Growers and spraying contractors with small, wet or steep fields cannot always bring a tractor in, and a knapsack is slow and exposes its carrier. They need a folding four-rotor crop-spraying drone that travels in a pickup and that one person can make ready at the field edge. There is no mains supply there, and waiting between tankfuls loses the working day.

It will be sold through farm-machinery dealers, who fit spares with ordinary hand tools. It must take the 36 inch folding blades that they stock: 912 mm across the rotor, with blade roots 32 mm in diameter and 9 mm thick. Crop chemicals, dust, sun and washing down are daily conditions, at 0 to 40 °C.

The maker is a machining and assembly shop that builds 120 a year. It cannot mould fibre-filled plastics, and all tooling for the aircraft must stay within €25,000.

| Need | Target or limit |
|---|---|
| Spray liquid | 16 L |
| On-board electrical supply | 58 V, 11 kW |
| Flight time before energy is replenished | at least 30 min |
| Powered descent after the main supply fails | at least 20 s |
| Spray delivery | at least 4 L/min, adjustable droplet size |
| Spray width from 2 to 3 m height | at least 5 m |
| Folded size, length × width × height | at most 1,000 × 1,000 × 850 mm |
| Mass for a two-person lift, tanks empty | at most 40 kg |
| Unfolding | one person, no tools, 5 min |
| Build cost | at most €7,500 |

## Design

**What 16 litres costs in power**

I start with take-off mass. An empty aircraft of about 38.8 kg before coolant, against the 40 kg limit, 16 kg of liquid and about 3.5 kg of fuel make roughly 58 kg, so each rotor must hold 142 N. The given blades sweep 0.65 m², which puts the induced speed at √(142 / (2 × 1.2 × 0.65)) = 9.5 m/s and the ideal power at 1.35 kW. At 72% rotor efficiency that is 1.88 kW, or 5.9 N m at 3,030 rpm. The motor I choose is rated at 6 N m and peaks at 11. At 4,000 rpm the rotor needs 10.3 N m and lifts (4,000 / 3,030)² = 1.7 times the full weight. The peak covers that with 7% to spare; the continuous rating has almost no spare. Both rest on the assumed 72%, so torque and heating must be measured at 40 °C; if either is too high, the stator must be taller. A reducer would let a smaller motor do this, but it adds wear, so the drive is direct.

Four rotors at 85% drive efficiency take 8.8 kW. Spraying and cooling bring the bus to 9.3 kW, or 160 A at 58 V. For half an hour a battery would have to store 4.65 kWh, about 23 kg at 0.2 kWh/kg. That takes the empty aircraft past 40 kg and still needs a charger in the field. A petrol engine with an 11.5 kW generator weighs about 9 kg and refuels in a minute, so the aircraft is a hybrid. With rectifier losses, hover uses 83% of the generator.

A 6 Ah buffer battery floats on the bus. It starts the engine, fills in at full thrust, and lands the aircraft alone: 180 A for 30 s uses 1.5 Ah. Its plug is rated at 180 A, and at 300 A for 30 s, which also covers the 210 A that the pack adds at full thrust. I limit the landing to 30 s.

The engine is water-cooled. An air-cooled one saves hoses, but hung under the tail it sits outside the rotor discs. The radiators hang under the front arms, in the rotors' wash, each with two fans, and there they also balance the engine.

**Folding four arms past each other**

Open, the aircraft is about 2.1 m wide. The arms are 570 mm from joint to rotor, which leaves 294 mm between the nearest blade tips. Each must fold along the body and reach past its middle. With upright hinge pins, front and rear arms on one side would meet in the same plane. I cant the front pins 20.5° so those arms rise as they fold, and the rear pins 17° the other way so those drop. Detachable arms would also pack small, but every set-up would then mean four power plugs.

At full thrust a rotor pulls 247 N, which is 141 N m at the joint. The butting faces are 46 mm high, so the pull on the pins acts about 23 mm from the edge that bears. With the share that the cant turns about the pin axis, the worst pin sees about 3.6 kN. The 8 mm hinge pin is in double shear, at 36 MPa. The 10 mm lock pin enters the tongue from one side only, in single shear, at 46 MPa.

The lock is a bought spring plunger. A screwed sleeve would remove its play, but it can be left half tight without anyone seeing. The plunger's knob stands out until the arm is on its stop. The price is 0.13 mm of clearance, about 1 mm at the rotor.

The arm is 40 × 36 mm carbon tube. At the end of its collar it carries 118 N m on a section modulus of 2,160 mm³, or 55 MPa. We buy it cut and drilled.

**Lift into a frame of bar and sheet**

A moulded carbon body would be lighter, but the shop cannot make one and the tooling money would go on it. Instead, one 24 × 40 mm aluminium extrusion makes all five beams, and four 2 mm decks close them above and below. Milled roots sit between the decks. The moment at a root's pins is 247 N × 616 mm = 152 N m; across 42 mm of deck spacing that is 3.6 kN in each deck. Two 5 mm spring pins per face take it, at 180 MPa of bearing stress. The decks yield at about 500 MPa; fatigue at the pin holes is still to be worked out. Bent brackets can be soft 5052 sheet, but the decks are 7075-T6.

The spray tank hangs through the frame, its middle 40 mm ahead of the rotors' centre. Emptying it moves the balance by about 16/58 × 40 = 11 mm. Both tanks are rotationally moulded polyethylene: the material suits crop chemicals and the moulds are cheap. The canopy is formed over a single tool for the same reason. The lamp lens is the one small injection-moulded piece.

The legs are bent 25 × 1.5 mm tube, with feet 528 mm apart, joined by two straight braces. Printed nylon clamps make the awkward angles there without a mould. A landing at 3 g puts about 460 N on each front foot, which carries more than a rear one, 174 mm out from its socket; even without the braces' help that is 80 N m, or 130 MPa in the tube.

The rear legs stand 70 mm further from the middle than the front ones. While only the rear arms are open, the dry aircraft's centre of mass lies about 460 mm up, and with evenly placed legs it would be only 73 mm ahead of the rear feet: enough for a slope of 9°. The 70 mm make that about 17°. Any further back, the legs would get in the way of the spark plugs.

**Getting the liquid out**

Pressure nozzles on a boom would need more folding, and their droplet size follows pressure. I use two spinning discs under the rear rotors, about 1.3 m apart, where the wash spreads the spray; droplet size follows disc speed. A 5 L/min pump gives each disc 0.042 kg/s. Flung from a 42 mm radius at 14,000 rpm, that takes 0.042 × 1,466 × 0.042² = 0.11 N m against a 0.12 N m motor. Air drag on the disc's 24 vanes comes on top; if a measurement shows more than the motor has left, it needs a larger one. The suction hose is 12 mm outside, larger than the 8 mm delivery hose, because the pump only draws from the tank. The nozzle stalks can swing aside by up to 45° for folding.

**Leads, assembly and service**

Each arm's power and control leads run through the root, the joint and the tube, with the slack for folding inside the tube. The root bore is 26 mm and the mouth of the arm's block is chamfered. Main bus leads are 35 mm². Spray hoses stay outside the tubes, where a leak shows.

Beams, lower decks and roots are pinned and screwed first, then legs, rectifier and engine. Pump, sensors and distribution board go in before the upper decks close. Battery, coolant pump and tanks follow, then the arms, built complete on the bench. The canopy goes on last, with six screws. For service, with the arms open, the spray tank lifts out after four bolts and one hose, and the battery comes off after its plug and two straps.

**Against the brief**

- Liquid, 16 L: met; the tank's inside holds over 17 L.
- Stocked blades: met. The hubs leave 13 mm for the 9 mm root, two 1 mm washers and a 2 mm rubber one. The 12 mm bore in the blade root is my assumption, to be checked on a stocked blade.
- Supply, 58 V and 11 kW: not shown yet. The rectifier's loss would leave 10.7 kW of an 11 kW generator, so 11 kW on the bus takes about 11 × 11 / 10.7 = 11.3 kW. The 11.5 kW generator leaves 11.5 × 10.7 / 11 = 11.2 kW. That is under 2% to spare on an assumed loss; if the real one is higher, the generator must grow. Whether the radiators can hold it at 40 °C is to be tested.
- Flight time, 30 min: to be tested. About 3.5 kg of petrol at an assumed 5 kg/h gives a little over 40 min at full load.
- Powered descent, 20 s: met on paper, 30 s.
- Delivery, 4 L/min: the pump is rated at 5; flow through the whole line and droplet size are to be tested.
- Spray width, 5 m: to be tested.
- Folded size: met, at about 790 × 905 × 770 mm. The splayed rear blade tips set the width.
- Empty mass, 40 kg: to be weighed. 36 kg is specified, but with every wire and hose I expect about 38.8 kg, and the coolant comes on top of that. The beams' webs are 2 mm thick and the leg tube's wall 1.5 mm, as half a millimetre more on both would add 0.45 kg. Only 1.2 kg is left for the coolant; whatever it takes beyond that must be saved on other parts before the first sale, and the model has no such saving yet.
- Unfolding: no tools needed, as there are four plungers, two pull-off blade holders, eight blades and two nozzle stalks, all moved by hand. The time is to be tested.
- Cost and tooling: not costed. The shared extrusion, flat decks, bought drives and cheap moulds serve them, but both must be priced at 120 a year, against €7,500 and €25,000, before release.
- Chemicals, dust, sun and washing down: not shown. Polyethylene suits the tanks, but the motors are vented, so a whole aircraft must be exposed to all four.
- Spares with hand tools: missed for the speed controllers and the motors, fans and lamps that they feed, as the leads between them are soldered, and controllers and lamps are also glued in. The leads need plugs, and the glued parts need screws. Hex keys free the blades and spray tank.

One more weakness remains, as the fields are steep: with only the rear arms open, I estimate that the dry aircraft tips backwards on a slope of about 17°. On steeper ground it must be unfolded and folded with its nose downhill, as the front arms also fold first; that way round I estimate that it stands on up to about 30°. Both angles need a tilt test, and growers have yet to say whether they accept this rule.

design.py (build123d, millimetres) builds the pieces and their assembly, and ends with product, the parts list, where each made piece names the folder of its shop programs. Its other words: bodies: what moves as one, the first standing still; joins: how the copies of a body hold; joints: a tree, each at 0 in the pose drawn; stops: copies that meet at the end of a range; order: each copy with the way it comes from, and how far; show: about six seconds of the product at work; carries: the load of its use; yearly: how many are made in a year; spec: the ratings, loads, sizes and flows of such a product; drives: what moves each axis; tools: tool points with their payload; balances: it walks, flies, swims or balances; harnesses: wires and cables with their ends, holds and runs, cut to length; tolerances: datums, sizes and fits that matter, by piece. Part 1 of 4:

FILE: design.py
"""Folding four-rotor crop sprayer, 16 L, with a water-cooled petrol generator. It stands folded, nose toward -Y."""

import functools
import math

from build123d import *


CLEAR = {3: 3.4, 4: 4.5, 5: 5.5, 6: 6.6}  # ISO 273 medium clearance holes
CLINCH = {3: (4.2, 6.3, 1.5), 4: (5.4, 7.9, 2)}  # self-clinching nuts: hole, body, height
SOFT_GRIP = 1.03  # a rubber plug or sleeve is squeezed or stretched by this

# Centre frame
FRAME_Z = 480  # height of the open arms' axes
BEAM_W, BEAM_H, BEAM_WEB, BEAM_FLANGE = 24, 40, 2, 5  # walls
BEAM_X, BEAM_FRONT, BEAM_REAR = 148, -165, 330
BEAM_SCREWS = (-153, -107, 107, 153, 177, 223, 318)
BEAM_PINS, SHEAR_PIN = (-139, -121, 121, 139), (3.4, 5, 8)  # spring pins (bore, outside, length) locate the frame and carry the lift into the decks
CROSS_Y, CROSS_L, CROSS_SCREWS = (-153, 101, 318), 2 * BEAM_X - BEAM_W, (-112, 112)
CROSS_STITCH = (-40, 40)  # lift squeezes the upper decks, and these screws keep them from buckling
DECK_T = 2
DECK_LOW, DECK_HIGH = FRAME_Z - BEAM_H / 2, FRAME_Z + BEAM_H / 2  # the faces that lie on the beams
BELLY, DECK_TOP = DECK_LOW - DECK_T, DECK_HIGH + DECK_T
NOSE_WINGS = [(202, -228, 4), (182, -196, 20), (182, -94, 6), (126, -94, 3), (126, -140, 12)]  # x, y, corner radius
NOSE_FLOOR = [(70, -366, 20), (120, -356, 20), (143, -332, 20), (143, -287, 6), *NOSE_WINGS]
NOSE_BRIDGE = [(128, -224, 20), (167, -263, 4), *NOSE_WINGS]
TAIL_DECK = [(180, 89, 6), (200, 172, 40), (242, 224, 4), (208, 253, 4), (166, 290, 30), (166, 332, 8)]
TAIL_WINDOWS = [(0, 180, 230, 40), (0, 283, 230, 32)]  # x, y, width, length
TIE_SLOT, TIE_SPAN = (6, 2.5), 12
FLOOR_TIE, BRIDGE_TIE, TAIL_TIE = (104, -196, 0), (100, -178, 0), (175, 140, 90)  # x, y, bearing of the lead
HOSE_TIE, TIE_MOUNT_X, TIE_MOUNT_H = (171, 100, 90), 90, 5
BUS_TIE = (120, -232, 90)  # relieves the generator leads' lugs
FLOOR_HOLE_AT, GROMMET_BORE, GROMMET_HOLE = (122, -305), 24, 28

# Arms: middle of the joint (x, y), bearing of the open arm, cant of the pin, fold
FRONT_ARM = (200, -260, -45, 20.5, 132.5)
REAR_ARM = (238, 255, 50, 17, 141.5)
ARM_L = 570  # joint face to rotor axis
TUBE_D, TUBE_BORE, TUBE_SEAT, TUBE_FROM, TUBE_PAST = 40, 36, 40.1, 14, 46

# Folding joint, from the middle of its butting faces; Z lies along the pin
HINGE_H, EAR_Y, EAR_R, EAR_FILLET = 46, 35, 11, 5.5
TONGUE_T, FORK_PLAY, FORK_DEPTH = 16, 0.1, 12.8
HEAD_L, HEAD_BACK_W, ROOT_L, ROOT_BORE = 19, 58, 70, 26
ROOT_SCREWS = [(x, y) for x in (-31, -61) for y in (-14.5, 14.5)]
ROOT_PINS = [(-46, y) for y in (-14.5, 14.5)]
BLOCK_L, BLOCK_W, BLOCK_BORE, COLLAR_D, COLLAR_END, TUBE_BOLT_X = 66, 47, 30, 45, 92, 54
LEAD_CHAMFER, BOLT_SLEEVE = 1.5, (5.1, 6, 35)  # the arm's lead slides over these at each fold
PIN_D, PIN_HEAD, PIN_FLATS, PIN_THREAD, BUSH_D = 8, 13.5, 11, 10.5, 10
LOCK_M, LOCK_PITCH, LOCK_PIN, LOCK_STROKE, LOCK_EAR_R = 16, 1.5, 9.97, 10, 12.5  # index plunger
LOCK_THREAD, LOCK_HEX, KNOB_D, KNOB_H = 14.5, (19, 5), 28, 17
LOCK_HOLE = 10.1  # the stop faces place the open arm, so the lock's pin needs room to spring home

# Arm rest on each side beam
REST_Y, REST_LEAN, REST_T, REST_FLANGE, REST_BOLTS = -62, 12.5, 3, 38, (17, 31)
REST_SPACER, REST_WASHER = (8, BEAM_W - 0.2), (4.3, 12, 1)  # sleeves keep the bolts from crushing the beam
REST_HOLE = (31, -2)  # leads and hose pass here
CLIP_T, CLIP_D, CLIP_MOUTH, CLIP_BOLTS = 10, 70, 34, [(-38, -9), (-38, 9)]

# Motor pod, from where the rotor axis crosses the tube's
SADDLE_FROM, SADDLE_TO, SADDLE_W, SADDLE_BAND = -60, 33, 62, 17
SPLIT = 0.1  # each side of the middle: a cap grips the tube, then lands on its lugs
CAP_FLANGE, CAP_CROWN, CAP_SCREW_Y, CAP_SCREW_X = 15, 27, 26.5, (-51, 24)
CLOCK_X, CLOCK_PIN, CLOCK_Z = 12, (4, 6), 18  # a dowel in the saddle sets the rotor upright on the tube
DRAIN_X, DRAIN_D = 35.5, 3  # what runs in through the vented motor leaves the tube here
TRAY_D, TRAY_BACK, TRAY_Z, TRAY_FLOOR, TRAY_TOP, BAY_W = 92, -112, 22, 24.5, 46, 48
LEAD_SLOT = (-20, 42, 14)  # x, length, width
AUX_Z, AUX_BORE, AUX_HOLE, TRAY_WALL = 33, 6, 9, 4
LID_T, LID_SCREWS = 1.5, [(x, y) for x in (-106, -54) for y in (-27.5, 27.5)]
BASE_SCREWS = [(x, y) for x in (-18, 18) for y in (-35.5, 35.5)]
ESC_FROM, ESC_TO, ESC_W, ESC_H = -100, -24, 44, 17
MOTOR_D, BASE_TOP, PILOT_D, PILOT_DEPTH, POST_D, PHASE_HOLE, PHASE_HOLE_D = 104, 53, 70, 2.5, 36, (27, 0), 13
BEARING = (12, 28, 8)  # 6001
BEARING_Z = (44, 70)
STATOR_D, STATOR_Z, STATOR_H, STATOR_SLOTS, MAGNETS = 96, 59, 16, 36, 42
RING_FROM, RING_TO, RING_BORE = 54.5, 83, 101
BELL_UNDER, BELL_FACE, BELL_TOP, BELL_BOSS, BELL_VENTS = 80.5, 86, 88, 42, 6
SHAFT_END, SHIM_T, SHAFT_HEAD, CIRCLIP_GROOVE = 40, 0.5, (16, 3), (11.5, 1.1)  # DIN 471 groove
SHAFT_RUN_OUT = 0.3  # the grinding wheel's corner under the head, inside the bell's lead-in
BEARING_SPACER = (12.1, 16, BEARING_Z[1] - BEARING_Z[0] - BEARING[2])
LENS_FROM, LENS_L, LENS_WALL, LENS_TAB = 38, 20, 1.6, 34

# Propeller
PIVOT_R, HUB_END, HUB_BOSS, HUB_T, HUB_GAP, HUB_PLATE_T, HUB_SCREW = 36, 15, (38.6, 34), 15, 13, 3, 11
PIVOT_D, PIVOT_SEAT, BLADE_BUSH_L = 8, 4, 8  # the blade bolt's shoulder sits in H7 bores of hub and plate
PIVOT_POSITION = 0.05  # the zone in which each of these bores lies
BLADE_WASHER_T, FRICTION_T = 1, 2  # the rubber friction washers are 2.5 thick, squeezed 20%
BLADE_ROOT_D, BLADE_ROOT_T, BLADE_EDGE, BLADE_BORE = 32, HUB_GAP - 2 * BLADE_WASHER_T - FRICTION_T, 0.8, 12
BLADE_Z = BELL_TOP + HUB_T + BLADE_WASHER_T + BLADE_ROOT_T / 2
BLADE_NECK, BLADE_CONE = 22, 1  # the neck has a full section; beyond it the blade rises, so that spin offsets lift
BLADE_FOLD, BLADE_STOP = 92, 96  # from straight out: as it lies, and where it meets the hub
ROTOR_TURN = (-4.5, 0, 12, 12)
BLADE_ROWS = [  # distance from the pivot, leading edge, trailing edge, pitch, thickness
    (7, 13.5, -13.5, 0, 8),
    (BLADE_NECK, 15.5, -17, 4, 8),
    (50, 18, -34, 14, 7.5),
    (90, 20, -47, 17, 6.5),
    (150, 21, -46, 15, 5.8),
    (230, 20, -38, 12, 5),
    (310, 18, -30, 10, 4),
    (380, 15, -22, 8, 3),
    (408, 12, -17, 8, 2.6),
    (420, 4, -12, 8, 2),
]
HOLDER_X, HOLDER_T, HOLDER_REACH, HOLDER_SLOT = 349, 10, 115, (102, 118)
HOLDER_D, HOLDER_GRIP, HOLDER_LIP = 64, 38.5, 5
HOSE_CLIP_X, HOSE_CLIP_T, HOSE_OFF, HOSE_ANGLE, SPRAY_HOSE = (366, 432), 8, 27, 60, 8
HOSE_TIE_X = 200  # keeps the hose from lifting toward the rotor

# Nozzle, from the stalk's pivot
CLEVIS_X, CLEVIS_L, CLEVIS_W, CLEVIS_T, CLEVIS_DROP, CLEVIS_EAR, CLEVIS_SCREW, NOZZLE_RAKE = 5, 52, 20, 5, 12, 5, 21, 15
STALK_HEAD, STALK_FLAT, STALK_TOP, STALK_BORE, STALK_D, STALK_L, STALK_SWING = 19.5, 8, 7, 5.1, 13, 100, 45
STALK_SET = (43, 2)
PIVOT_Z = -CAP_CROWN - CLEVIS_T - CLEVIS_DROP
NOZZLE_D, NOZZLE_TOP, NOZZLE_FLOOR, NOZZLE_RIM, BELL_D, NOZZLE_SCREW_R = 42, -114, -156, -175, 86, 17.5
DISC_MOTOR, DISC_MOTOR_SCREW, DISC_SHAFT, DISC_Z, DISC_VANES = (28, 40), 9.5, 5, -182, 24
FEED_X, FEED_TOP, FEED_THREAD, NOZZLE_LEAD_X, LEAD_BUSH_D = 29, -129, 17, -11.5, 5
FEED_KEY = 3  # the M6 fitting's bore is the socket for an ISO 2936 hexagon key

# Radiator under each front arm
RADIATOR_X, RADIATOR_Z, RADIATOR, RADIATOR_PORTS = 360, -41, (256, 122, 30), (-48, -4)
FAN, FAN_T, FAN_SCREW, GUARD_T, GUARD_R, BEARER_T = 120, 38, 52.5, 1, 1.5, 12  # 105 mm fan pattern
BEARER_X = (RADIATOR_X - FAN / 2 - FAN_SCREW, RADIATOR_X + FAN / 2 - FAN_SCREW)
FAN_SCREWS = [(s * FAN / 2 + u * FAN_SCREW, v * FAN_SCREW) for s in (-1, 1) for u in (-1, 1) for v in (-1, 1)]
COOLANT_UNION, SPRAY_UNION, FUEL_UNION = (15, 20), (SPRAY_HOSE, 15), (7, 15)  # hose, length
SUCTION_UNION = (12, 16)  # a 12 x 8 hose from the tank, so that the spray pump fills at full flow
GUARD_SCREW_Z = 9  # from the radiator's middle
FILLER_AT, FILLER_SCREWS = (-208, -135, DECK_TOP), [(34, -9), (34, 9)]
COOLANT_PUMP_X = -145

# Landing gear
LEG_D, LEG_WALL, LEG_R, LEG_SPLAY, LEG_RAKE, SOCKET_BORE_D = 25, 1.5, 50, 16, 28, 25.2
LEG_Y, LEG_TOP_X, LEG_TOP_Z, LEG_BOLT = 130, 140, BELLY - 9, 16
LEG_BACK = 70  # the rear legs stand this much further out, for slopes while only the rear arms are open
LEG_ENDS = (-LEG_Y, LEG_Y + LEG_BACK)
LEG_NECK, SKID_RISE, SKID_RAMP, SLEEVE_D = 52, 35, 95, 32
SOCKET_X, SOCKET_W, SOCKET_L, SOCKET_T, SOCKET_BOSS, SOCKET_H, SOCKET_SCREW = 144.5, 42, 62, 6, 33, 38, 23
BRACE_D, BRACE_WALL, BRACE_Z, BRACE_SHORT = 18, 1.5, 168, 17
TEE_WALL, TEE_L, TEE_REACH, TEE_GAP, TEE_BOLTS = 3.5, 38, 50, 0.4, (-22, 36)

# Canopy, from the middle of its rim's rear edge
CANOPY_AT = (0, -170, DECK_LOW)
CANOPY_WALL, CANOPY_DRAFT, CANOPY_EDGE = 1.6, 4, 5  # 3 mm sheet, thinned in forming
CANOPY_PLAN = [(60, -205, 15), (74, -211, 22), (128, -200, 30), (188, -166, 30), (253, -118, 22), (180, -46, 20), (180, 40)]  # x, y, corner radius
CANOPY_ROOF = [(-240, 65, 130, 55, 14), (-100, 98, 107, 97, 54), (80, 116, 77, 121, 96)]  # y, crown, ridge x, ridge, eave
CANOPY_EAVE_X, CANOPY_VALLEY = 290, 26
NOTCH_Z, NOTCHES = 53.5, [(183, -200, -50), (168, -75, 10)]  # x, from y, to y
CANOPY_SCREWS = [(52, 23, 4), (46, 54, 3)]  # x, z and thread, on the front wall
CANOPY_SIDE_SCREW = (-16, 66)  # y, z
CANOPY_WASHER_T = 1
BRACKET_T, BRACKET_R, NOSE_BRACKET_W, NOSE_BRACKET_BOLT, SIDE_BRACKET_BOLTS = 2, 2, 118, (40, -357), [(158, -192), (158, -180)]

# Spray tank, from the middle of its shoulder's underside
PAD_T, PAD, PAD_Y = 6, (22, 110), -4
TANK_FOOT_D, TANK_FOOT_Y = 22, (-76, 68)
TANK_BOLT_HOLE, TANK_WASHER, TANK_CUSHION = 9, (5.3, 15, 1.2), (7, 15, 3.5)  # the tank floats 1 each way
TANK_SLEEVE = (5.4, TANK_CUSHION[0], BEAM_H + TANK_CUSHION[2])  # the bolt seats on it, short of the tank's wall, and it sets the cushion's squeeze
TANK_AT = (0, -26, DECK_HIGH + PAD_T)
TANK_WALL = 3
TANK_WELL = (242, 220, 270)
TANK_SHOULDER = (340, 260, 44, -6)  # width, length, height, y
TANK_CROWN = (256, 122, 85, -6)
HANDLE_Y, HANDLE_T = -18, 28
HANDLE = [(-117, 70), (-110, 146, 30), (72, 162, 30), (84, 116, 6), (106, 110, 10), (106, 70), (65, 70), (56, 131, 9), (-86, 119, 9), (-89, 70)]
NECK_AT, NECK_TILT, NECK_BOSS, NECK_D, NECK_H, NECK_MOUTH = (137, HANDLE_Y, 88), 45, 98, 90, 23, 74
NECK_FLARE, NECK_ROOT, NECK_HOLE, SPIGOT_WALL, CAP_LIFT = 20, 60, 50, 2, 3
TANK_LID_D, CAP_PITCH, CAP_TOP, GASKET_T, VENT_D = 108, 3, 4, 2, 8
SEAL_BEAD = (1, 0.6)  # width and height of the ridge on each neck that presses the gasket
NECK_PLAY = 0.7  # the necks' threads are cut this much under size, as they swell in petrol and in the sun
SUMP_X, SUMP_Y, SUMP_HOLE, SUMP_D, SUMP_H = 93, -82, 20, 30, 44

# Fuel tank, from the middle of its underside
FUEL_AT = (0, 180, DECK_TOP + PAD_T)
FUEL_W, FUEL_L, FUEL_H, FUEL_TOP_R, FUEL_FOOT_R, FUEL_EDGE, FUEL_TAPER = 250, 148, 160, 42, 32, 28, 16
FUEL_NECK, FUEL_NECK_D, FUEL_NECK_H, FUEL_MOUTH, FUEL_HOLE, FUEL_CAP_D = (-46, -2), 38, 17, 28, 32, 49
SENDER_AT, PICKUP_AT, FUEL_PORT, FUEL_SEAL, PICKUP_D = (51, -12), (55, 28), 12, 12.5, 6
STRAP_W, STRAP_T, STRAP_SLOT, FUEL_STRAP_Y = 25, 1.2, 4, 60

# Generator set, under the tail deck
ENGINE_AT, BUFFER_D, BUFFER_H, BUFFER_HOLE, REBOUND_H = (0, 255, 350), 28, 14, 16, 20
BUFFER_SLEEVE, BUFFER_WASHER = (6.4, 10, BUFFER_H + DECK_T + REBOUND_H), (6.4, 30, 2)
ENGINE_MOUNTS = [(x, y) for x in (-96, 96) for y in (-36, 32)]
RECTIFIER_AT, RECTIFIER, RECTIFIER_SCREWS = (0, 111, BELLY), (170, 38, 82), [(-70, 12), (70, 12)]

# Equipment in and under the nose
BOARD_AT, BOARD, BOARD_T = (0, -296, BELLY + 10), (164, 96), 2
BOARD_SCREWS = [(x, y) for x in (-76, 0, 76) for y in (-42, 14)]
TERMINAL, LUG_T = (13, 10), 3  # width and height of the screw terminals, and the lug that each screw clamps
TERMINALS = [(x, y) for x in (52, -52) for y in (-19, 1)]  # minus and plus of the generator, then of the battery
TERMINAL_PIN_D, TERMINAL_PINS = 1.6, [(2.54 * u, 2.54 * v) for u in range(-2, 3) for v in range(-2, 3)]
CONTROLLER_AT, GNSS_AT, RADIO_AT = (0, -196, DECK_TOP), (122, -203, DECK_TOP), (80, -207, DECK_TOP)
CONTROLLER, GNSS_R, GNSS_H, RADIO = (72, 44, 18), 17, 42, (34, 30, 12)
BATTERY_AT, BATTERY, BATTERY_STRAP_X = (0, -192, BELLY - PAD_T), (216, 44, 106), 72
BATTERY_PLUG, BATTERY_PLUG_Z = (28, 19, 38), -68  # QS10
PUMP_AT, PUMP_PLATE_Y, PUMP_SCREWS = (6, -252, 296), -222, [(x, z) for x in (-24, 24) for z in (62, 96)]
METER_AT, METER_SCREWS = (-84, -239, 385), (-14, 14)
PUMP_PLATE, PUMP_PLATE_BOLTS = (-104, 42, 346), [(-92, -236), (28, -236)]  # from x, to x, lower edge
CAMERA_AT, CAMERA_SCREW = (0, -334, BELLY), 16
RADAR_AT, RADAR_SCREW = (58, -288, BELLY), 18


UP = (Align.CENTER, Align.CENTER, Align.MIN)
DOWN = (Align.CENTER, Align.CENTER, Align.MAX)
SIDES = (-1, 1)


def sin(degrees):
    return math.sin(math.radians(degrees))


def cos(degrees):
    return math.cos(math.radians(degrees))


def tan(degrees):
    return math.tan(math.radians(degrees))


def both_sides(half):
    """An outline from its right half."""
    return [*half, *((-p[0], *p[1:]) for p in reversed(half))]


def outline(corners, inset=0):
    """A face through corners (x, y) or (x, y, radius), drawn in all round by inset."""
    points = [Vector(*c[:2]) for c in corners]
    turn = math.copysign(1, sum(a.cross(b).Z for a, b in zip(points, points[1:] + points[:1])))
    stretches = []
    for k, corner in enumerate(corners):
        come, go = (points[k] - points[k - 1]).normalized(), (points[(k + 1) % len(points)] - points[k]).normalized()
        tip = points[k] + Vector(0, 0, turn).cross(come + go) * (inset / (1 + come.dot(go)))
        half = math.atan2(come.cross(go).Z, come.dot(go)) / 2
        radius = corner[2] - inset * math.copysign(1, half * turn) if len(corner) > 2 and corner[2] else 0
        reach = radius * abs(math.tan(half))
        stretches.append([tip - come * reach, tip + (go - come).normalized() * radius * (1 / math.cos(half) - 1), tip + go * reach] if radius > 0 else [tip])
    edges = []
    for here, after in zip(stretches, stretches[1:] + stretches[:1]):
        if len(here) == 3:
            edges.append(Edge.make_three_point_arc(*here))
        if (after[0] - here[-1]).length > 1e-6:
            edges.append(Edge.make_line(here[-1], after[0]))
    face = Face(Wire(edges))
    return face if face.normal_at().Z > 0 else -face


def on_axis(profile):
    """A half section of (radius, z) corners, to be revolved about Z."""
    return Plane.XZ * outline(profile)


def rod(start, end, d):
    """A round bar or bore between two points."""
    way = Vector(end) - Vector(start)
    return Solid.make_cylinder(d / 2, way.length, Plane(start, z_dir=way))


def facing(at, way, x=None):
    """A place whose Z points the given way."""
    return Plane(at, x_dir=x, z_dir=way).location


def spot(place, *point):
    """A point of a placed piece, in the product's frame."""
    return [round(v, 3) for v in (place * Pos(*point)).position]


def heading(place, *way):
    """A direction of a placed piece, in the product's frame."""
    return [round(v, 6) for v in (place * Pos(*way)).position - place.position]


def folded(line, thickness, radius):
    """The section of a bent sheet, in the YZ plane, from the corners of its middle line."""
    points = [Vector(*p) for p in line]
    ways = [(b - a).normalized() for a, b in zip(points, points[1:])]
    faces = {1: [], -1: []}
    for point, come, go in zip(points, ways[:1] + ways, ways + ways[-1:]):
        turn = come.cross(go).Z
        for side, corners in faces.items():
            corner = point + Vector(0, 0, side).cross(come + go) * (thickness / 2 / (1 + come.dot(go)))
            corners.append((corner.X, corner.Y, 0 if abs(turn) < 1e-6 else radius + thickness * (turn * side < 0)))
    return Plane.YZ * outline(faces[1] + faces[-1][::-1])


def union(start, way, hose, length):
    """A hose union with its nut and bore."""
    r, bore = hose / 2, round(0.6 * hose)
    wall = on_axis([(bore / 2, 0), (r, 0), (r, length - 9), (r + 1.5, length - 9), (r + 1.5, length - 1), (r + 0.5, length), (bore / 2, length)])
    return facing(start, way) * Solid.revolve(wall, 360, Axis.Z)


def make_ring(bore, outside, height):
    with BuildPart() as ring:
        with BuildSketch():
            Circle(outside / 2)
            Circle(bore / 2, mode=Mode.SUBTRACT)
        extrude(amount=height)
    return ring.part


FLIP, RAKE = Rot(180, 0, 0), Rot(0, -NOZZLE_RAKE, 0)


class Arm:
    """The places of one arm. X runs outward; hand is 1 where the pin lies on the arm's +Y side."""

    def __init__(self, index, side, layout):
        x, y, bearing, cant, self.fold = layout
        self.index, self.side, self.front = index, side, y < 0
        self.name = f"{'front' if self.front else 'rear'} {'left' if side < 0 else 'right'}"
        self.hand = side if self.front else -side
        self.roll = side * cant
        self.root = Pos(side * x, y, FRAME_Z) * Rot(0, 0, bearing if side > 0 else 180 - bearing)
        self.fork = self.root * Rot(self.roll, 0, 0)
        self.pin = self.fork * Pos(0, self.hand * EAR_Y, 0)
        self.lock = self.fork * Pos(0, -self.hand * EAR_Y, -HINGE_H / 2)
        self.block = self.pin * Rot(0, 0, self.hand * self.fold) * Pos(0, -self.hand * EAR_Y, 0)
        self.tube = self.block * Rot(-self.roll, 0, 0)
        self.pod = self.tube * Pos(ARM_L, 0, 0)
        self.hub = self.pod * Rot(0, 0, 90 + self.hand * ROTOR_TURN[index])
        self.pivots = [self.hub * Rot(0, 0, turn) * Pos(PIVOT_R, 0, 0) for turn in (0, 180)]
        self.blades = [pivot * Pos(0, 0, BLADE_Z) * Rot(0, 0, way * BLADE_FOLD) for pivot, way in zip(self.pivots, (1, -1))]
        self.radiator = self.tube * Pos(RADIATOR_X, 0, RADIATOR_Z)
        self.guard = self.radiator * Pos(0, 0, -RADIATOR[2] / 2 - FAN_T)
        self.clevis = self.pod * Pos(CLEVIS_X, 0, PIVOT_Z)
        self.swing = STALK_SET[side > 0]
        self.knuckle = self.clevis * RAKE
        self.nozzle = self.knuckle * Rot(-self.hand * self.swing, 0, 0)

    def across(self, x, thickness):
        """The place of a flat piece threaded on the tube: its X points to the pin's side, its Y to the rotor's."""
        return self.tube * facing((x + thickness * (self.hand < 0), 0, 0), (self.hand, 0, 0), (0, self.hand, 0))


ARMS = [Arm(2 * pair + (side > 0), side, layout) for pair, layout in enumerate((FRONT_ARM, REAR_ARM)) for side in SIDES]
FRONT_ARMS, REAR_ARMS = ARMS[:2], ARMS[2:]


# Canopy, tanks, blades and legs


@functools.cache
def canopy_body(inset):
    """The canopy as a solid that runs on past its trimmed edges; drawn in by the wall it is the forming tool."""
    roof = []
    for y, crown, ridge_x, ridge, eave in CANOPY_ROOF:
        valley, fall = min(crown - 3, ridge - 2), (ridge - eave) / (CANOPY_EAVE_X - ridge_x)
        half = [(25, crown), (ridge_x - CANOPY_VALLEY - 8, valley + 0.5), (ridge_x - CANOPY_VALLEY, valley), (ridge_x - 7, ridge - 0.7), (ridge_x, ridge), (ridge_x + 8, ridge - 8 * fall), (CANOPY_EAVE_X, eave)]
        poles = [(x, y, z - inset * 1.03) for x, z in both_sides(half[::-1])]
        knots = [CANOPY_EAVE_X - sum(p[0] for p in poles[k : k + 3]) / 3 for k in range(1, len(poles) - 3)]
        crest = Edge.make_bspline(poles, [0] * 4 + knots + [2 * CANOPY_EAVE_X] * 4, 3)
        roof.append(Face(Wire([crest, *Wire.make_polygon([poles[-1], (-CANOPY_EAVE_X, y, -40), (CANOPY_EAVE_X, y, -40), poles[0]], close=False).edges()])))
    with BuildPart() as body:
        loft([Plane.XY.offset(z) * outline(both_sides(CANOPY_PLAN), inset + z * tan(CANOPY_DRAFT)) for z in (-10, 125)], ruled=True)
        loft(roof, mode=Mode.INTERSECT)
        top = max(body.faces(), key=lambda f: f.normal_at().Z)
        fillet([e for e in top.edges() if e.center().Y < 20], CANOPY_EDGE - inset)
    return body.part


def canopy_screw_seats():
    """Where the six screws bear on the canopy, Z outward, and their threads."""
    front = [(facing((s * x, CANOPY_PLAN[0][1] + z * tan(CANOPY_DRAFT), z), (0, -1, tan(CANOPY_DRAFT))), thread) for x, z, thread in CANOPY_SCREWS for s in SIDES]
    y, z = CANOPY_SIDE_SCREW
    return front + [(facing((s * (CANOPY_PLAN[-1][0] - z * tan(CANOPY_DRAFT)), y, z), (s, 0, tan(CANOPY_DRAFT))), 4) for s in SIDES]


def make_canopy():
    with BuildPart() as canopy:
        add(canopy_body(0))
        add(canopy_body(CANOPY_WALL), mode=Mode.SUBTRACT)
        Box(600, 300, 200, align=(Align.CENTER, Align.MAX, Align.MIN), mode=Mode.INTERSECT)
        for x, start, end in NOTCHES:  # the arms swing under the wings
            with Locations(*[(s * (x + 50), (start + end) / 2, NOTCH_Z) for s in SIDES]):
                Box(100, end - start, 80, align=DOWN, mode=Mode.SUBTRACT)
        for seat, thread in canopy_screw_seats():
            with Locations(seat):
                Cylinder(CLEAR[thread] / 2, 10, mode=Mode.SUBTRACT)
    return canopy.part


NECK = Pos(NECK_AT) * Rot(0, NECK_TILT, 0)


@functools.cache
def tank_body(inset):
    """The spray tank with its handle and filler boss as a solid, drawn in by inset."""
    width, length, eave, y = TANK_SHOULDER
    top_w, top_l, top, top_y = TANK_CROWN
    well_w, well_l, deep = TANK_WELL
    with BuildPart() as handle:
        extrude(Plane.XZ.offset(-HANDLE_Y) * outline(HANDLE, inset), HANDLE_T / 2 - inset, both=True)
        fillet([e for f in handle.faces().filter_by(Axis.Y) for e in f.edges() if e.center().Z > HANDLE[0][1] + 10], 9 - inset)
    with BuildPart() as boss:
        with BuildSketch(Plane(NECK * Pos(0.25 * inset, 0, -inset))):
            Circle(NECK_BOSS / 2 - 0.75 * inset)
        with BuildSketch(Plane(NECK * Pos(NECK_FLARE, 0, -NECK_ROOT))):
            Circle(NECK_BOSS / 2 + NECK_FLARE - 1.1 * inset)
        loft()
        fillet(boss.edges().filter_by(lambda e: e.is_closed).sort_by(SortBy.LENGTH)[0], 6 - inset)
        split(bisect_by=Plane.XY.offset(eave / 2))
    with BuildPart() as body:
        for z in (inset, eave - inset / 2):
            with BuildSketch(Plane((0, y, z))):
                RectangleRounded(width - 2 * inset, length - 2 * inset, 34 - inset)
        with BuildSketch(Plane((0, top_y, top - inset))):
            RectangleRounded(top_w - 0.6 * inset, top_l - 0.6 * inset, 22 - 0.3 * inset)
        loft(ruled=True)
        fillet([e for e in body.edges() if e.bounding_box().size.Z < 0.01 and e.center().Z > eave / 2], 16 - inset)
        fillet(body.faces().sort_by(Axis.Z)[0].edges(), 7 - inset)
        with BuildSketch(Plane.XY.offset(inset)):
            RectangleRounded(well_w - 2 * inset, well_l - 2 * inset, 20 - inset)
        extrude(amount=-deep)
        fillet(body.faces().filter_by(Axis.Z).sort_by(Axis.Z)[1].inner_wires()[0].edges(), 1 + inset)
        fillet(body.edges().group_by(Axis.Z)[0], 12 - inset)
        add(handle.part)
        fillet([e for f in body.faces().filter_by(Axis.Z) if f.center().Z > eave for foot in f.inner_wires() for e in foot.edges()], 1 + inset)
        add(boss.part)
    return body.part


def make_spray_tank():
    with BuildPart() as tank:
        add(tank_body(0))
        add(tank_body(TANK_WALL), mode=Mode.SUBTRACT)
        with Locations(NECK):
            Cylinder(NECK_HOLE / 2, 4 * TANK_WALL, mode=Mode.SUBTRACT)
        with Locations(*[(s * SUMP_X, SUMP_Y, -TANK_WELL[2]) for s in SIDES]):
            Cylinder(SUMP_HOLE / 2, 4 * TANK_WALL, mode=Mode.SUBTRACT)  # outlet and drain
    return tank.part


@functools.cache
def fuel_body(inset):
    """The fuel tank as a solid, drawn in by inset."""
    with BuildPart() as body:
        extrude(Plane.XZ * outline(both_sides([(FUEL_W / 2, 0, FUEL_FOOT_R), (FUEL_W / 2 - FUEL_TAPER, FUEL_H, FUEL_TOP_R)]), inset), FUEL_L / 2 - inset, both=True)
        fillet([e for f in body.faces().filter_by(Axis.Y) for e in f.edges()], FUEL_EDGE - inset)
    return body.part


def make_fuel_tank():
    with BuildPart() as tank:
        add(fuel_body(0))
        add(fuel_body(TANK_WALL), mode=Mode.SUBTRACT)
        with Locations((*FUEL_NECK, FUEL_H)):
            Cylinder(FUEL_HOLE / 2, 4 * TANK_WALL, mode=Mode.SUBTRACT)
        with Locations((*SENDER_AT, FUEL_H), (*PICKUP_AT, FUEL_H)):
            Cylinder(FUEL_PORT / 2, 4 * TANK_WALL, mode=Mode.SUBTRACT)
    return tank.part


def blade_point(row, along, side, hand):
    """A point of a blade's section: along runs from 0 at the nose to 1 at the tail; side is 1 above, -1 below and 0 on the camber line."""
    x, lead, trail, pitch, thick = row
    half = 1.3 * thick * math.sqrt(along) * (1 - along) + along * BLADE_EDGE / 2
    if x <= BLADE_NECK:
        half = max(half, thick / 2 * (4 * along * (1 - along)) ** 0.3)
    camber = min(pitch / 8, 1) * 0.14 * (lead - trail) * along * (1 - along)
    y = lead + (trail - lead) * along
    return Vector(x, hand * y, y * tan(pitch) + max(x - BLADE_NECK, 0) * tan(BLADE_CONE) + camber + side * half)


def make_blade(hand):
    """hand: 1 for a rotor that turns anticlockwise, -1 for clockwise."""
    shares = (0.04, 0.16, 0.4, 0.7, 0.88, 1)
    stations = [*((along, 1) for along in reversed(shares)), (0, 0), *((along, -1) for along in shares)]
    sections = []
    for row in BLADE_ROWS:
        points = [blade_point(row, along, side, hand) for along, side in stations]
        skin = Edge.make_spline(points, parameters=[1 - side * math.sqrt(along) for along, side in stations])
        sections.append(Face(Wire([skin, Edge.make_line(points[-1], points[0])])))
    with BuildPart() as blade:
        loft(sections)
        r, h = BLADE_ROOT_D / 2, BLADE_ROOT_T / 2
        revolve(on_axis([(0, -h), (-r + 0.2, -h), (-r, 0), (-r + 0.2, h), (0, h)]), Axis.Z)
        Cylinder(BLADE_BORE / 2, 2 * BLADE_ROOT_T, mode=Mode.SUBTRACT)
    return blade.part


def make_blade_ccw():
    return make_blade(1)


def make_blade_cw():
    return make_blade(-1)


HEEL = 90 + LEG_RAKE + SKID_RISE
LEG_DROP = (LEG_TOP_Z - SLEEVE_D / 2) / cos(LEG_SPLAY)
LEG_LONG = (LEG_DROP - LEG_NECK - LEG_R * (1 + 2 * sin(LEG_RAKE))) / cos(LEG_RAKE)
LEG_BENDS = [(LEG_NECK, -LEG_RAKE), (LEG_LONG, HEEL), (SKID_RAMP, -SKID_RISE), (None, -SKID_RISE), (SKID_RAMP, HEEL), (LEG_LONG, -LEG_RAKE), (LEG_NECK, 0)]  # straight, bend


def leg_path():
    """The centre line of a leg frame in its own plane, from the front socket down, along the skid and up again."""
    at, angle, edges = Vector(0, -LEG_Y, 0), -90, []
    for straight, bend in LEG_BENDS:
        end = at + Vector(0, cos(angle), sin(angle)) * (straight or LEG_BACK - 2 * at.Y)
        edges.append(Edge.make_line(at, end))
        if bend:
            r = math.copysign(LEG_R, bend)
            arc = [end + Vector(0, sin(angle + bend * k) - sin(angle), cos(angle) - cos(angle + bend * k)) * r for k in (0, 0.5, 1)]
            edges.append(Edge.make_three_point_arc(*arc))
            at, angle = arc[-1], angle + bend
    return edges


def make_leg_frame():
    with BuildPart() as leg:
        with BuildSketch(Plane((0, -LEG_Y, 0))):
            Circle(LEG_D / 2)
            Circle(LEG_D / 2 - LEG_WALL, mode=Mode.SUBTRACT)
        sweep(path=Wire(leg_path()))
        for y in LEG_ENDS:
            add(rod((0, y - LEG_D, -LEG_BOLT), (0, y + LEG_D, -LEG_BOLT), CLEAR[4]), mode=Mode.SUBTRACT)
    return leg.part


def make_foot_sleeve():
    heel, ramp = leg_path()[3:5]
    path = Wire([heel.trim(0.62, 1), ramp.trim(0, 0.45)])
    with BuildPart() as sleeve:
        with BuildSketch(Plane(path @ 0, z_dir=path % 0)):
            Circle(SLEEVE_D / 2)
            Circle(LEG_D / 2 / SOFT_GRIP, mode=Mode.SUBTRACT)
        sweep(path=path)
    return sleeve.part


# Frame


def beam_section():
    """The extrusion of all beams: thick flanges carry the tapped holes."""
    with BuildSketch() as section:
        RectangleRounded(BEAM_W, BEAM_H, 1.5)
        RectangleRounded(BEAM_W - 2 * BEAM_WEB, BEAM_H - 2 * BEAM_FLANGE, 2, mode=Mode.SUBTRACT)
    return section.face()


def rest_place(side):
    """An arm rest: X outward from the beam, Y upward in the plate, and the plate's rear face on Z = 0."""
    return Pos(side * (BEAM_X + BEAM_W / 2), REST_Y, FRAME_Z) * Rot(REST_LEAN, 0, 0) * facing((0, 0, 0), (0, -side, 0), (side, 0, 0))


REST_BOLT_DROP = -5
REST_BOLT_HOLES = [spot(rest_place(1), 0, REST_BOLT_DROP, -along)[1:] for along in REST_BOLTS]


def make_side_beam():
    with BuildPart() as beam:
        extrude(Plane.XZ.offset(-BEAM_FRONT) * beam_section(), BEAM_FRONT - BEAM_REAR)
        with Locations(*[(0, y) for y in BEAM_SCREWS]):
            Hole(5 / 2)
        with Locations(*[(0, y) for y in BEAM_PINS]):
            Hole(SHEAR_PIN[1] / 2)
        with Locations(*[(0, y) for y in TANK_FOOT_Y]):
            Hole(TANK_BOLT_HOLE / 2)
        for y, z in REST_BOLT_HOLES:
            add(rod((-BEAM_W, y, z - FRAME_Z), (BEAM_W, y, z - FRAME_Z), REST_SPACER[0] + 0.1), mode=Mode.SUBTRACT)
    return beam.part


def make_cross_beam():
    with BuildPart() as beam:
        extrude(Plane.XZ * beam_section(), CROSS_L / 2, both=True)
        with Locations(*[(0, y) for y in CROSS_SCREWS]):
            Hole(5 / 2)
        with Locations(*[(0, y, BEAM_H / 2) for y in CROSS_STITCH]):
            Hole(5 / 2, BEAM_FLANGE)
    return beam.part


def deck_screws(front, upper=False):
    """Where a deck is screwed to beams and arm roots."""
    on_beams = [(s * BEAM_X, y) for s in SIDES for y in BEAM_SCREWS] + [(x, y) for y in CROSS_Y for x in CROSS_SCREWS + CROSS_STITCH * upper]
    on_roots = [tuple(spot(arm.root, x, y, 0)[:2]) for arm in ARMS for x, y in ROOT_SCREWS]
    return [p for p in on_beams + on_roots if (p[1] < 0) == front]


def deck_pins(front):
    """Where a deck is pinned to beams and arm roots."""
    places = [(s * BEAM_X, y) for s in SIDES for y in BEAM_PINS] + [tuple(spot(arm.root, x, y, 0)[:2]) for arm in ARMS for x, y in ROOT_PINS]
    return [p for p in places if (p[1] < 0) == front]


NOSE_PINS, TAIL_PINS = deck_pins(True), deck_pins(False)
FRAME_PINS = NOSE_PINS + TAIL_PINS
SOCKET_SCREWS = [(s * BEAM_X, y + k * SOCKET_SCREW) for s in SIDES for y in LEG_ENDS for k in SIDES]
TOP_SCREWS = deck_screws(True, upper=True) + deck_screws(False, upper=True)
BELLY_SCREWS = [p for p in deck_screws(True) + deck_screws(False) if p not in SOCKET_SCREWS]
BOARD_POSTS = [(x, BOARD_AT[1] + y) for x, y in BOARD_SCREWS]
SENSOR_SCREWS = [(s * CAMERA_SCREW, CAMERA_AT[1]) for s in SIDES] + [(RADAR_AT[0], RADAR_AT[1] + s * RADAR_SCREW) for s in SIDES]
FLOOR_BOLTS = both_sides([NOSE_BRACKET_BOLT]) + PUMP_PLATE_BOLTS
FILLER_BOLTS = [(FILLER_AT[0] + x, FILLER_AT[1] + y) for x, y in FILLER_SCREWS]
BUFFERS = [(x, ENGINE_AT[1] + y) for x, y in ENGINE_MOUNTS]
RECTIFIER_BOLTS = [(x, RECTIFIER_AT[1] + y) for x, y in RECTIFIER_SCREWS]


def make_deck(half, holes, ties=(), slots=(), windows=()):
    """holes: the places for each diameter; ties: pairs of slots for a cable tie; slots: for a strap."""
    with BuildPart() as deck:
        with BuildSketch():
            add(outline(both_sides(half)))
            for d, places in holes.items():
                with Locations(*places):
                    Circle(d / 2, mode=Mode.SUBTRACT)
            for x, y, bearing in ties:
                with Locations(*[Pos(x, y) * Rot(0, 0, bearing) * Pos(0, s * TIE_SPAN / 2) for s in SIDES]):
                    SlotOverall(*TIE_SLOT, mode=Mode.SUBTRACT)
            for place in slots:
                with Locations(place):
                    SlotOverall(STRAP_W + 5, STRAP_SLOT, mode=Mode.SUBTRACT)
            for x, y, width, length in windows:
                with Locations((x, y)):
                    RectangleRounded(width, length, 10, mode=Mode.SUBTRACT)
        extrude(amount=DECK_T)
    return deck.part


def make_nose_floor():
    holes = {CLEAR[5]: deck_screws(True), SHEAR_PIN[1]: NOSE_PINS, CLEAR[4]: FLOOR_BOLTS, CLEAR[3]: SENSOR_SCREWS, CLINCH[3][0]: BOARD_POSTS, GROMMET_HOLE: both_sides([FLOOR_HOLE_AT])}
    slots = [(s * BATTERY_STRAP_X, BATTERY_AT[1] + e * (BATTERY[1] + STRAP_SLOT) / 2) for s in SIDES for e in SIDES]
    return make_deck(NOSE_FLOOR, holes, [*both_sides([FLOOR_TIE]), BUS_TIE], slots)


def make_nose_bridge():
    return make_deck(NOSE_BRIDGE, {CLEAR[5]: deck_screws(True, upper=True), SHEAR_PIN[1]: NOSE_PINS, CLEAR[4]: both_sides(SIDE_BRACKET_BOLTS) + FILLER_BOLTS}, both_sides([BRIDGE_TIE]))


def make_tail_floor():
    return make_deck(TAIL_DECK, {CLEAR[5]: deck_screws(False) + RECTIFIER_BOLTS, SHEAR_PIN[1]: TAIL_PINS, BUFFER_HOLE: BUFFERS}, both_sides([TAIL_TIE]), windows=[(0, 218, 130, 150)])


def make_tail_deck():
    slots = [(0, FUEL_AT[1] + e * (FUEL_STRAP_Y + STRAP_SLOT / 2)) for e in SIDES]
    return make_deck(TAIL_DECK, {CLEAR[5]: deck_screws(False, upper=True), SHEAR_PIN[1]: TAIL_PINS}, both_sides([HOSE_TIE]), slots, TAIL_WINDOWS)


def make_arm_root(arm):
    """A square shank between the decks, and a fork that is canted about the arm's axis."""
    hand, roll = arm.hand, arm.roll
    ears = [(hand, EAR_R), (-hand, LOCK_EAR_R)]
    with BuildPart() as fork:
        with BuildSketch() as plan:
            pin_side, lock_side = ([(0, s * (EAR_Y + r)), (-0.73 * r, s * (EAR_Y + r), r), (-HEAD_L, s * HEAD_BACK_W / 2)] for s, r in ears)
            add(outline(pin_side + lock_side[::-1]))
            for s, r in ears:
                with Locations((0, s * EAR_Y)):
                    Circle(r)
            fillet([v for v in plan.vertices() if abs(v.X) < 0.01 and abs(v.Y) < EAR_Y], EAR_FILLET)
        extrude(amount=HINGE_H / 2, both=True)
        Box(2 * FORK_DEPTH, 4 * EAR_Y, TONGUE_T + 2 * FORK_PLAY, mode=Mode.SUBTRACT)
        with Locations((0, hand * EAR_Y)):
            Hole(PIN_D / 2)
        with Locations((0, -hand * EAR_Y)):
            Cylinder(LOCK_M / 2, HINGE_H, align=DOWN, mode=Mode.SUBTRACT)
    with BuildPart() as root:
        add(fork.part, rotation=(roll, 0, 0))
        with BuildSketch(Plane.YZ.offset(-HEAD_L)):
            RectangleRounded(BEAM_H, BEAM_H, 2)
        extrude(amount=HEAD_L - ROOT_L)
        add(rod((-ROOT_L, 0, 0), (0, 0, 0), ROOT_BORE), mode=Mode.SUBTRACT)
        for places, d, depth in ((ROOT_SCREWS, 5, 11.5), (ROOT_PINS, *SHEAR_PIN[1:])):
            for x, y in places:
                for s in SIDES:
                    add(rod((x, y, s * BEAM_H / 2), (x, y, s * (BEAM_H / 2 - depth)), d), mode=Mode.SUBTRACT)
    return root.part


def make_front_left_root():
    return make_arm_root(ARMS[0])


def make_front_right_root():
    return make_arm_root(ARMS[1])


def make_rear_left_root():
    return make_arm_root(ARMS[2])


def make_rear_right_root():
    return make_arm_root(ARMS[3])


def clip_seat(arm):
    """Where a folded tube passes its rest: the middle (x, y) and the angle at which the tube swings away."""
    to_rest = rest_place(arm.side).inverse() * arm.block
    start, way, away = (Vector(v) for v in (spot(to_rest, 0, 0, 0), heading(to_rest, 1, 0, 0), heading(to_rest, 0, -arm.hand, 0)))
    middle = start + way * ((arm.side * (REST_T + CLIP_T / 2) - start.Z) / way.Z)
    return Pos(round(middle.X, 1), round(middle.Y, 1)) * Rot(0, 0, round(math.degrees(math.atan2(away.Y, away.X))))


def rest_line(side):
    """The middle line of an arm rest's section: flange, bend, plate."""
    return [(REST_T / 2, -side * REST_FLANGE), (REST_T / 2, side * REST_T / 2), (120, side * REST_T / 2)]


def make_arm_rest(side):
    upper, lower = (clip_seat(arm) for arm in ARMS if arm.side == side)
    pads = [(*spot(seat, x, y, 0)[:2], 4) for seat, x, y in ((lower, -48, -17), (lower, -29, -17), (lower, -29, 17), (upper, -29, -17), (upper, -29, 17), (upper, -48, 17))]
    with BuildPart() as rest:
        extrude(Rot(0, 0, -90) * folded(rest_line(side), REST_T, REST_T + 1), 150, both=True)
        extrude(outline([(0, -21), (16, -21, 4), *pads[:3], (54, -8, 20), *pads[3:], (18, 17, 4), (0, 17)]), 2 * REST_FLANGE, both=True, mode=Mode.INTERSECT)
        with Locations(*[seat * Pos(bolt) for seat in (upper, lower) for bolt in CLIP_BOLTS]):
            Hole(CLEAR[4] / 2)
        with Locations(REST_HOLE):
            Hole(GROMMET_HOLE / 2)
        for along in REST_BOLTS:
            add(rod((0, REST_BOLT_DROP, -side * along), (REST_T, REST_BOLT_DROP, -side * along), CLEAR[4]), mode=Mode.SUBTRACT)
    return rest.part


def make_left_arm_rest():
    return make_arm_rest(-1)


def make_right_arm_rest():
    return make_arm_rest(1)


def make_arm_clip():
    with BuildPart() as clip:
        with BuildSketch() as jaws:
            Circle(CLIP_D / 2)
            with Locations((-30, 0)):
                RectangleRounded(34, 36, 5)
            fillet([v for v in jaws.vertices() if -CLIP_D / 2 < v.X < 0], 4)
            Circle(TUBE_D / 2, mode=Mode.SUBTRACT)
            add(outline([(0, -CLIP_MOUTH / 2), (15, -CLIP_MOUTH / 2), (35, -CLIP_MOUTH), (35, CLIP_MOUTH), (15, CLIP_MOUTH / 2), (0, CLIP_MOUTH / 2)]), mode=Mode.SUBTRACT)
            with Locations(*CLIP_BOLTS):
                Circle(CLEAR[5] / 2, mode=Mode.SUBTRACT)
        extrude(jaws.sketch, CLIP_T / 2, both=True)
    return clip.part


def make_pad():
    with BuildPart() as pad:
        with BuildSketch():
            RectangleRounded(*PAD, 4)
        extrude(amount=PAD_T)
    return pad.part


def canopy_inside(rim, z):
    """How far from the middle a bracket's middle line lies, behind a canopy wall that stands at rim."""
    return rim - CANOPY_WALL - BRACKET_T / 2 / cos(CANOPY_DRAFT) - z * tan(CANOPY_DRAFT)


BRIDGE_Z = DECK_TOP - DECK_LOW + BRACKET_T / 2
NOSE_BRACKET_LINE = [(-179, BRACKET_T / 2), *((-canopy_inside(-CANOPY_PLAN[0][1], z), z) for z in (BRACKET_T / 2, 61))]
SIDE_BRACKET_LINE = [(150, BRIDGE_Z), *((canopy_inside(CANOPY_PLAN[-1][0], z), z) for z in (BRIDGE_Z, 75))]
PUMP_PLATE_LINE = [(PUMP_PLATE_Y - 23, -BRACKET_T / 2), (PUMP_PLATE_Y + BRACKET_T / 2, -BRACKET_T / 2), (PUMP_PLATE_Y + BRACKET_T / 2, PUMP_PLATE[2] - BELLY)]


def make_nose_bracket():
    with BuildPart() as bracket:
        extrude(folded(NOSE_BRACKET_LINE, BRACKET_T, BRACKET_R), NOSE_BRACKET_W / 2, both=True)
        for seat, thread in canopy_screw_seats()[:4]:
            with Locations(seat):
                Cylinder(CLINCH[thread][0] / 2, 12, mode=Mode.SUBTRACT)
        with Locations(*[(x, y - CANOPY_AT[1]) for x, y in both_sides([NOSE_BRACKET_BOLT])]):
            Cylinder(CLEAR[4] / 2, 12, mode=Mode.SUBTRACT)
    return bracket.part


def make_side_bracket():
    y, z = CANOPY_SIDE_SCREW
    with BuildPart() as bracket:
        extrude(folded(SIDE_BRACKET_LINE, BRACKET_T, BRACKET_R), 13, both=True)
        with Locations(facing((0, CANOPY_PLAN[-1][0] - z * tan(CANOPY_DRAFT), z), (0, 1, tan(CANOPY_DRAFT)))):
            Cylinder(CLINCH[4][0] / 2, 12, mode=Mode.SUBTRACT)
        with Locations(*[(along - CANOPY_AT[1] - y, out, BRIDGE_Z) for out, along in SIDE_BRACKET_BOLTS]):
            Cylinder(CLEAR[4] / 2, 12, mode=Mode.SUBTRACT)
    return bracket.part


PUMP_PLATE_SCREWS = [(PUMP_AT[0] + x, PUMP_AT[2] + z) for x, z in PUMP_SCREWS] + [(METER_AT[0], METER_AT[2] + z) for z in METER_SCREWS]


def make_pump_plate():
    with BuildPart() as plate:
        extrude(Pos(PUMP_PLATE[0], 0, 0) * folded(PUMP_PLATE_LINE, BRACKET_T, BRACKET_R), PUMP_PLATE[1] - PUMP_PLATE[0])
        with BuildSketch(Plane.XZ.offset(-PUMP_PLATE_Y)):
            with Locations(*[(x, z - BELLY) for x, z in PUMP_PLATE_SCREWS]):
                Circle(CLEAR[4] / 2)
            with Locations((-31, -32)):
                RectangleRounded(96, 28, 8)
        extrude(amount=-BRACKET_T, mode=Mode.SUBTRACT)
        with Locations(*PUMP_PLATE_BOLTS):
            Cylinder(CLEAR[4] / 2, 12, mode=Mode.SUBTRACT)
    return plate.part


# Landing gear fittings


def leg_place(side):
    return Pos(side * LEG_TOP_X, 0, LEG_TOP_Z) * Rot(0, -side * LEG_SPLAY, 0)


SOCKET_BORE = Pos(LEG_TOP_X - SOCKET_X, 0, LEG_TOP_Z - BELLY) * Rot(0, -LEG_SPLAY, 0)


def make_leg_socket():
    with BuildPart() as socket:
        with BuildSketch():
            RectangleRounded(SOCKET_W, SOCKET_L, 8)
            with Locations(*[(BEAM_X - SOCKET_X, s * SOCKET_SCREW) for s in SIDES]):
                Circle(CLEAR[5] / 2, mode=Mode.SUBTRACT)
        extrude(amount=-SOCKET_T)
        with BuildSketch():
            RectangleRounded(SOCKET_W, SOCKET_BOSS, 14)
        extrude(amount=-SOCKET_H)
        with Locations(SOCKET_BORE):
            Cylinder(SOCKET_BORE_D / 2, SOCKET_H, align=DOWN, mode=Mode.SUBTRACT)
        add(SOCKET_BORE * rod((0, -SOCKET_L, -LEG_BOLT), (0, SOCKET_L, -LEG_BOLT), CLEAR[4]), mode=Mode.SUBTRACT)
    return socket.part


def tee_place(side, end):
    """Where a brace meets a leg: X along the brace, Y up the leg."""
    leg = leg_place(side) * leg_path()[2 if end < 0 else -3]
    low, high = sorted((leg @ 0, leg @ 1), key=lambda p: p.Z)
    at = low + (high - low) * ((BRACE_Z - low.Z) / (high.Z - low.Z))
    return facing(at, Vector(-side, 0, 0).cross(high - low), (-side, 0, 0))


TEES = [tee_place(side, end) for end in SIDES for side in SIDES]
TEE_LEAN = math.degrees(math.asin(sin(LEG_SPLAY) * cos(LEG_RAKE)))
BRACE_L, BRACE_Y = 2 * (TEES[-1].position.X - BRACE_SHORT), -TEES[0].position.Y  # the front brace carries the coolant pump


def make_tee_half(side):
    """side: 1 for the half above the plane of leg and brace, -1 for its mirror image."""
    leg = Vector(sin(TEE_LEAN), cos(TEE_LEAN), 0)
    with BuildPart() as half:
        add(rod(-leg * TEE_L / 2, leg * TEE_L / 2, LEG_D + 2 * TEE_WALL))
        add(rod((0, 0, 0), (TEE_REACH, 0, 0), BRACE_D + 2 * TEE_WALL))
        with BuildSketch(Plane((TEE_BOLTS[0] + 4, 0, 0))):
            SlotOverall(22, 14)
        extrude(amount=TEE_WALL + TEE_GAP, both=True)
        with Locations((TEE_BOLTS[1], 0)):
            Cylinder(5, BRACE_D + 2 * TEE_WALL + 1)
        add(rod(-leg * TEE_L, leg * TEE_L, LEG_D), mode=Mode.SUBTRACT)
        add(rod((0, 0, 0), (TEE_REACH, 0, 0), BRACE_D), mode=Mode.SUBTRACT)
        with Locations(*[(x, 0) for x in TEE_BOLTS]):
            Hole(CLEAR[4] / 2)
        split(bisect_by=Plane.XY.offset(side * TEE_GAP), keep=Keep.TOP if side > 0 else Keep.BOTTOM)
    return half.part


def make_tee_half_a():
    return make_tee_half(1)


def make_tee_half_b():
    return make_tee_half(-1)


BRACE_BOLT_X = BRACE_L / 2 + BRACE_SHORT - TEE_BOLTS[1]

def make_brace():
    with BuildPart() as brace:
        with BuildSketch(Plane.YZ):
            Circle(BRACE_D / 2)
            Circle(BRACE_D / 2 - BRACE_WALL, mode=Mode.SUBTRACT)
        extrude(amount=BRACE_L / 2, both=True)
        with Locations((-BRACE_BOLT_X, 0), (BRACE_BOLT_X, 0)):
            Hole(CLEAR[4] / 2)
    return brace.part


# Tank necks, from the face that is spin-welded to the tank, and their caps, from the lower rim


def neck_profile(d, height, hole):
    """The outside of a neck; its spigot centres it in the tank's hole."""
    return [(hole / 2 - 0.6, -TANK_WALL), (hole / 2 - 0.05, 0.5 - TANK_WALL), (hole / 2 - 0.05, 0), (d / 2, 0), (d / 2, height)]


def seal_bead(d, height, mouth):
    """The inner and outer flank of the ridge on a neck's rim, each from its crest down."""
    r, (width, rise) = (d + mouth) / 4, SEAL_BEAD
    return [[(r + s * width / 2, height), (r + s * (width / 2 + rise), height - rise), (edge / 2, height - rise)] for s, edge in zip(SIDES, (mouth, d))]


def make_neck(d, height, mouth, hole):
    inner, outer = seal_bead(d, height, mouth)
    with BuildPart() as neck:
        add(make_turned([*neck_profile(d, height, hole)[:-1], *outer[::-1], *inner]))
        Hole(hole / 2 - SPIGOT_WALL)
        with Locations((0, 0, height)):
            Hole(mouth / 2, height - TANK_WALL)
    return neck.part


def make_filler_neck():
    return make_neck(NECK_D, NECK_H, NECK_MOUTH, NECK_HOLE)


def make_fuel_neck():
    return make_neck(FUEL_NECK_D, FUEL_NECK_H, FUEL_MOUTH, FUEL_HOLE)


def cap_profile(d, neck, depth):
    """Outside and inside of a screw cap; the thread ends in a relief that also holds the gasket."""
    top = depth + CAP_TOP
    outside = [(d / 2 - 0.5, 0), (d / 2, 0.5), (d / 2, top - 2.5), (d / 2 - 2.5, top)]
    inside = [(neck / 2 + 0.5, depth), (neck / 2 + 0.5, depth - 5), (neck / 2, depth - 5), (neck / 2, 0)]
    return outside, inside


def make_screw_cap(d, neck, depth, flutes, vent):
    outside, inside = cap_profile(d, neck, depth)
    with BuildPart() as cap:
        revolve(on_axis([*outside, (vent / 2, depth + CAP_TOP), (vent / 2, depth), *inside]), Axis.Z)
        with PolarLocations(d / 2 + 4, flutes):
            Hole(5.5)
    return cap.part


GASKET_SQUEEZE = 0.3
TANK_LID = (TANK_LID_D, NECK_D, NECK_H - CAP_LIFT + GASKET_T - GASKET_SQUEEZE, 18, VENT_D)  # outside, thread, depth, flutes, vent
FUEL_CAP = (FUEL_CAP_D, FUEL_NECK_D, FUEL_NECK_H - CAP_LIFT + GASKET_T - GASKET_SQUEEZE, 10, 0)


def make_tank_lid():
    return make_screw_cap(*TANK_LID)


def make_fuel_cap():
    return make_screw_cap(*FUEL_CAP)


def make_lid_gasket():
    return make_ring(NECK_MOUTH, NECK_D, GASKET_T)


def make_fuel_gasket():
    return make_ring(FUEL_MOUTH, FUEL_NECK_D, GASKET_T)


# Arm


def make_hinge_block():
    with BuildPart() as block:
        extrude(outline([(0, -BLOCK_W / 2, 7), (BLOCK_L, -BLOCK_W / 2), (BLOCK_L, BLOCK_W / 2), (0, BLOCK_W / 2, 7)]), HINGE_H / 2, both=True)
        with BuildSketch() as tongues:
            half = [(0, EAR_Y + EAR_R), (5, EAR_Y + EAR_R, EAR_R), (30, BLOCK_W / 2, 12), (40, BLOCK_W / 2)]
            add(outline([*half, *((p[0], -p[1], *p[2:]) for p in reversed(half))]))
            with Locations((0, -EAR_Y), (0, EAR_Y)):
                Circle(EAR_R)
            fillet([v for v in tongues.vertices() if abs(v.X) < 0.01 and abs(v.Y) < EAR_Y], EAR_FILLET)
        extrude(amount=TONGUE_T / 2, both=True)
        with Locations((0, EAR_Y)):
            Hole(BUSH_D / 2)
        with Locations((0, -EAR_Y)):
            Hole(LOCK_HOLE / 2)
        add(rod((BLOCK_L, 0, 0), (COLLAR_END, 0, 0), COLLAR_D))
        add(rod((TUBE_FROM, 0, 0), (COLLAR_END, 0, 0), TUBE_SEAT), mode=Mode.SUBTRACT)
        add(rod((0, 0, 0), (TUBE_FROM, 0, 0), BLOCK_BORE), mode=Mode.SUBTRACT)
        chamfer(block.edges().group_by(Axis.X)[-1], 0.5)
        chamfer(block.edges().filter_by(GeomType.CIRCLE).filter_by(lambda e: abs(e.radius - BLOCK_BORE / 2) < 0.01).sort_by(Axis.X)[0], LEAD_CHAMFER)
        with Locations((TUBE_BOLT_X, 0)):
            Hole(CLEAR[5] / 2)
    return block.part


def make_arm_tube(roll):
    x, length, width = LEAD_SLOT
    with BuildPart() as tube:
        with BuildSketch(Plane.YZ.offset(TUBE_FROM)):
            Circle(TUBE_D / 2)
            Circle(TUBE_BORE / 2, mode=Mode.SUBTRACT)
        extrude(amount=ARM_L + TUBE_PAST - TUBE_FROM)
        with BuildSketch(Plane((ARM_L + x, 0, 0))):
            SlotOverall(length, width)
        extrude(amount=TUBE_D, mode=Mode.SUBTRACT)
        for along, d, side in ((CLOCK_X, CLOCK_PIN[0] + 0.05, 1), (DRAIN_X, DRAIN_D, -1)):
            add(rod((ARM_L + along, 0, 0), (ARM_L + along, 0, side * TUBE_D), d), mode=Mode.SUBTRACT)
        for s in SIDES:  # a bolt hole for the left arm and one for the right
            add(Rot(s * roll, 0, 0) * rod((TUBE_BOLT_X, 0, -TUBE_D), (TUBE_BOLT_X, 0, TUBE_D), CLEAR[5]), mode=Mode.SUBTRACT)
    return tube.part


PIN_SHANK = HINGE_H - 0.2
PIN_PROFILE = [(2.4, -HINGE_H - PIN_THREAD), (3, 0.6 - HINGE_H - PIN_THREAD), (3, -PIN_SHANK), (3.6, -PIN_SHANK), (3.985, 0.6 - PIN_SHANK), (3.985, 0), (PIN_HEAD / 2, 0), (PIN_HEAD / 2, 3)]
PIN_RELIEF = (4.6, -PIN_SHANK - 1.5, 1.5)  # diameter, from, width


def make_turned(profile, grooves=()):
    """A solid round piece from its outside (radius, z) and its grooves (diameter, from, width)."""
    with BuildPart() as piece:
        revolve(on_axis([(0, profile[0][1]), *profile, (0, profile[-1][1])]), Axis.Z)
        for d, z, width in grooves:
            revolve(on_axis([(d / 2, z), (d, z), (d, z + width), (d / 2, z + width)]), Axis.Z, mode=Mode.SUBTRACT)
    return piece.part


def make_hinge_pin():
    with BuildPart() as pin:
        add(make_turned(PIN_PROFILE, [PIN_RELIEF]))
        Box(PIN_FLATS, 2 * PIN_HEAD, 4 * HINGE_H, mode=Mode.INTERSECT)
    return pin.part


CAP_SCREWS = [(x, s * CAP_SCREW_Y) for x in CAP_SCREW_X for s in SIDES]


def saddle_plan(corner=4):
    """Two bands that clamp the whole tube, one on each side of its slot, and the spine between them."""
    end, side = (SADDLE_TO - SADDLE_FROM) / 2, SADDLE_W / 2
    waist = end - SADDLE_BAND
    return Pos(SADDLE_FROM + end, 0) * outline(both_sides([(waist, -12, 6), (waist, -side, 4), (end, -side, corner), (end, side, corner), (waist, side, 4), (waist, 12, 6)]))
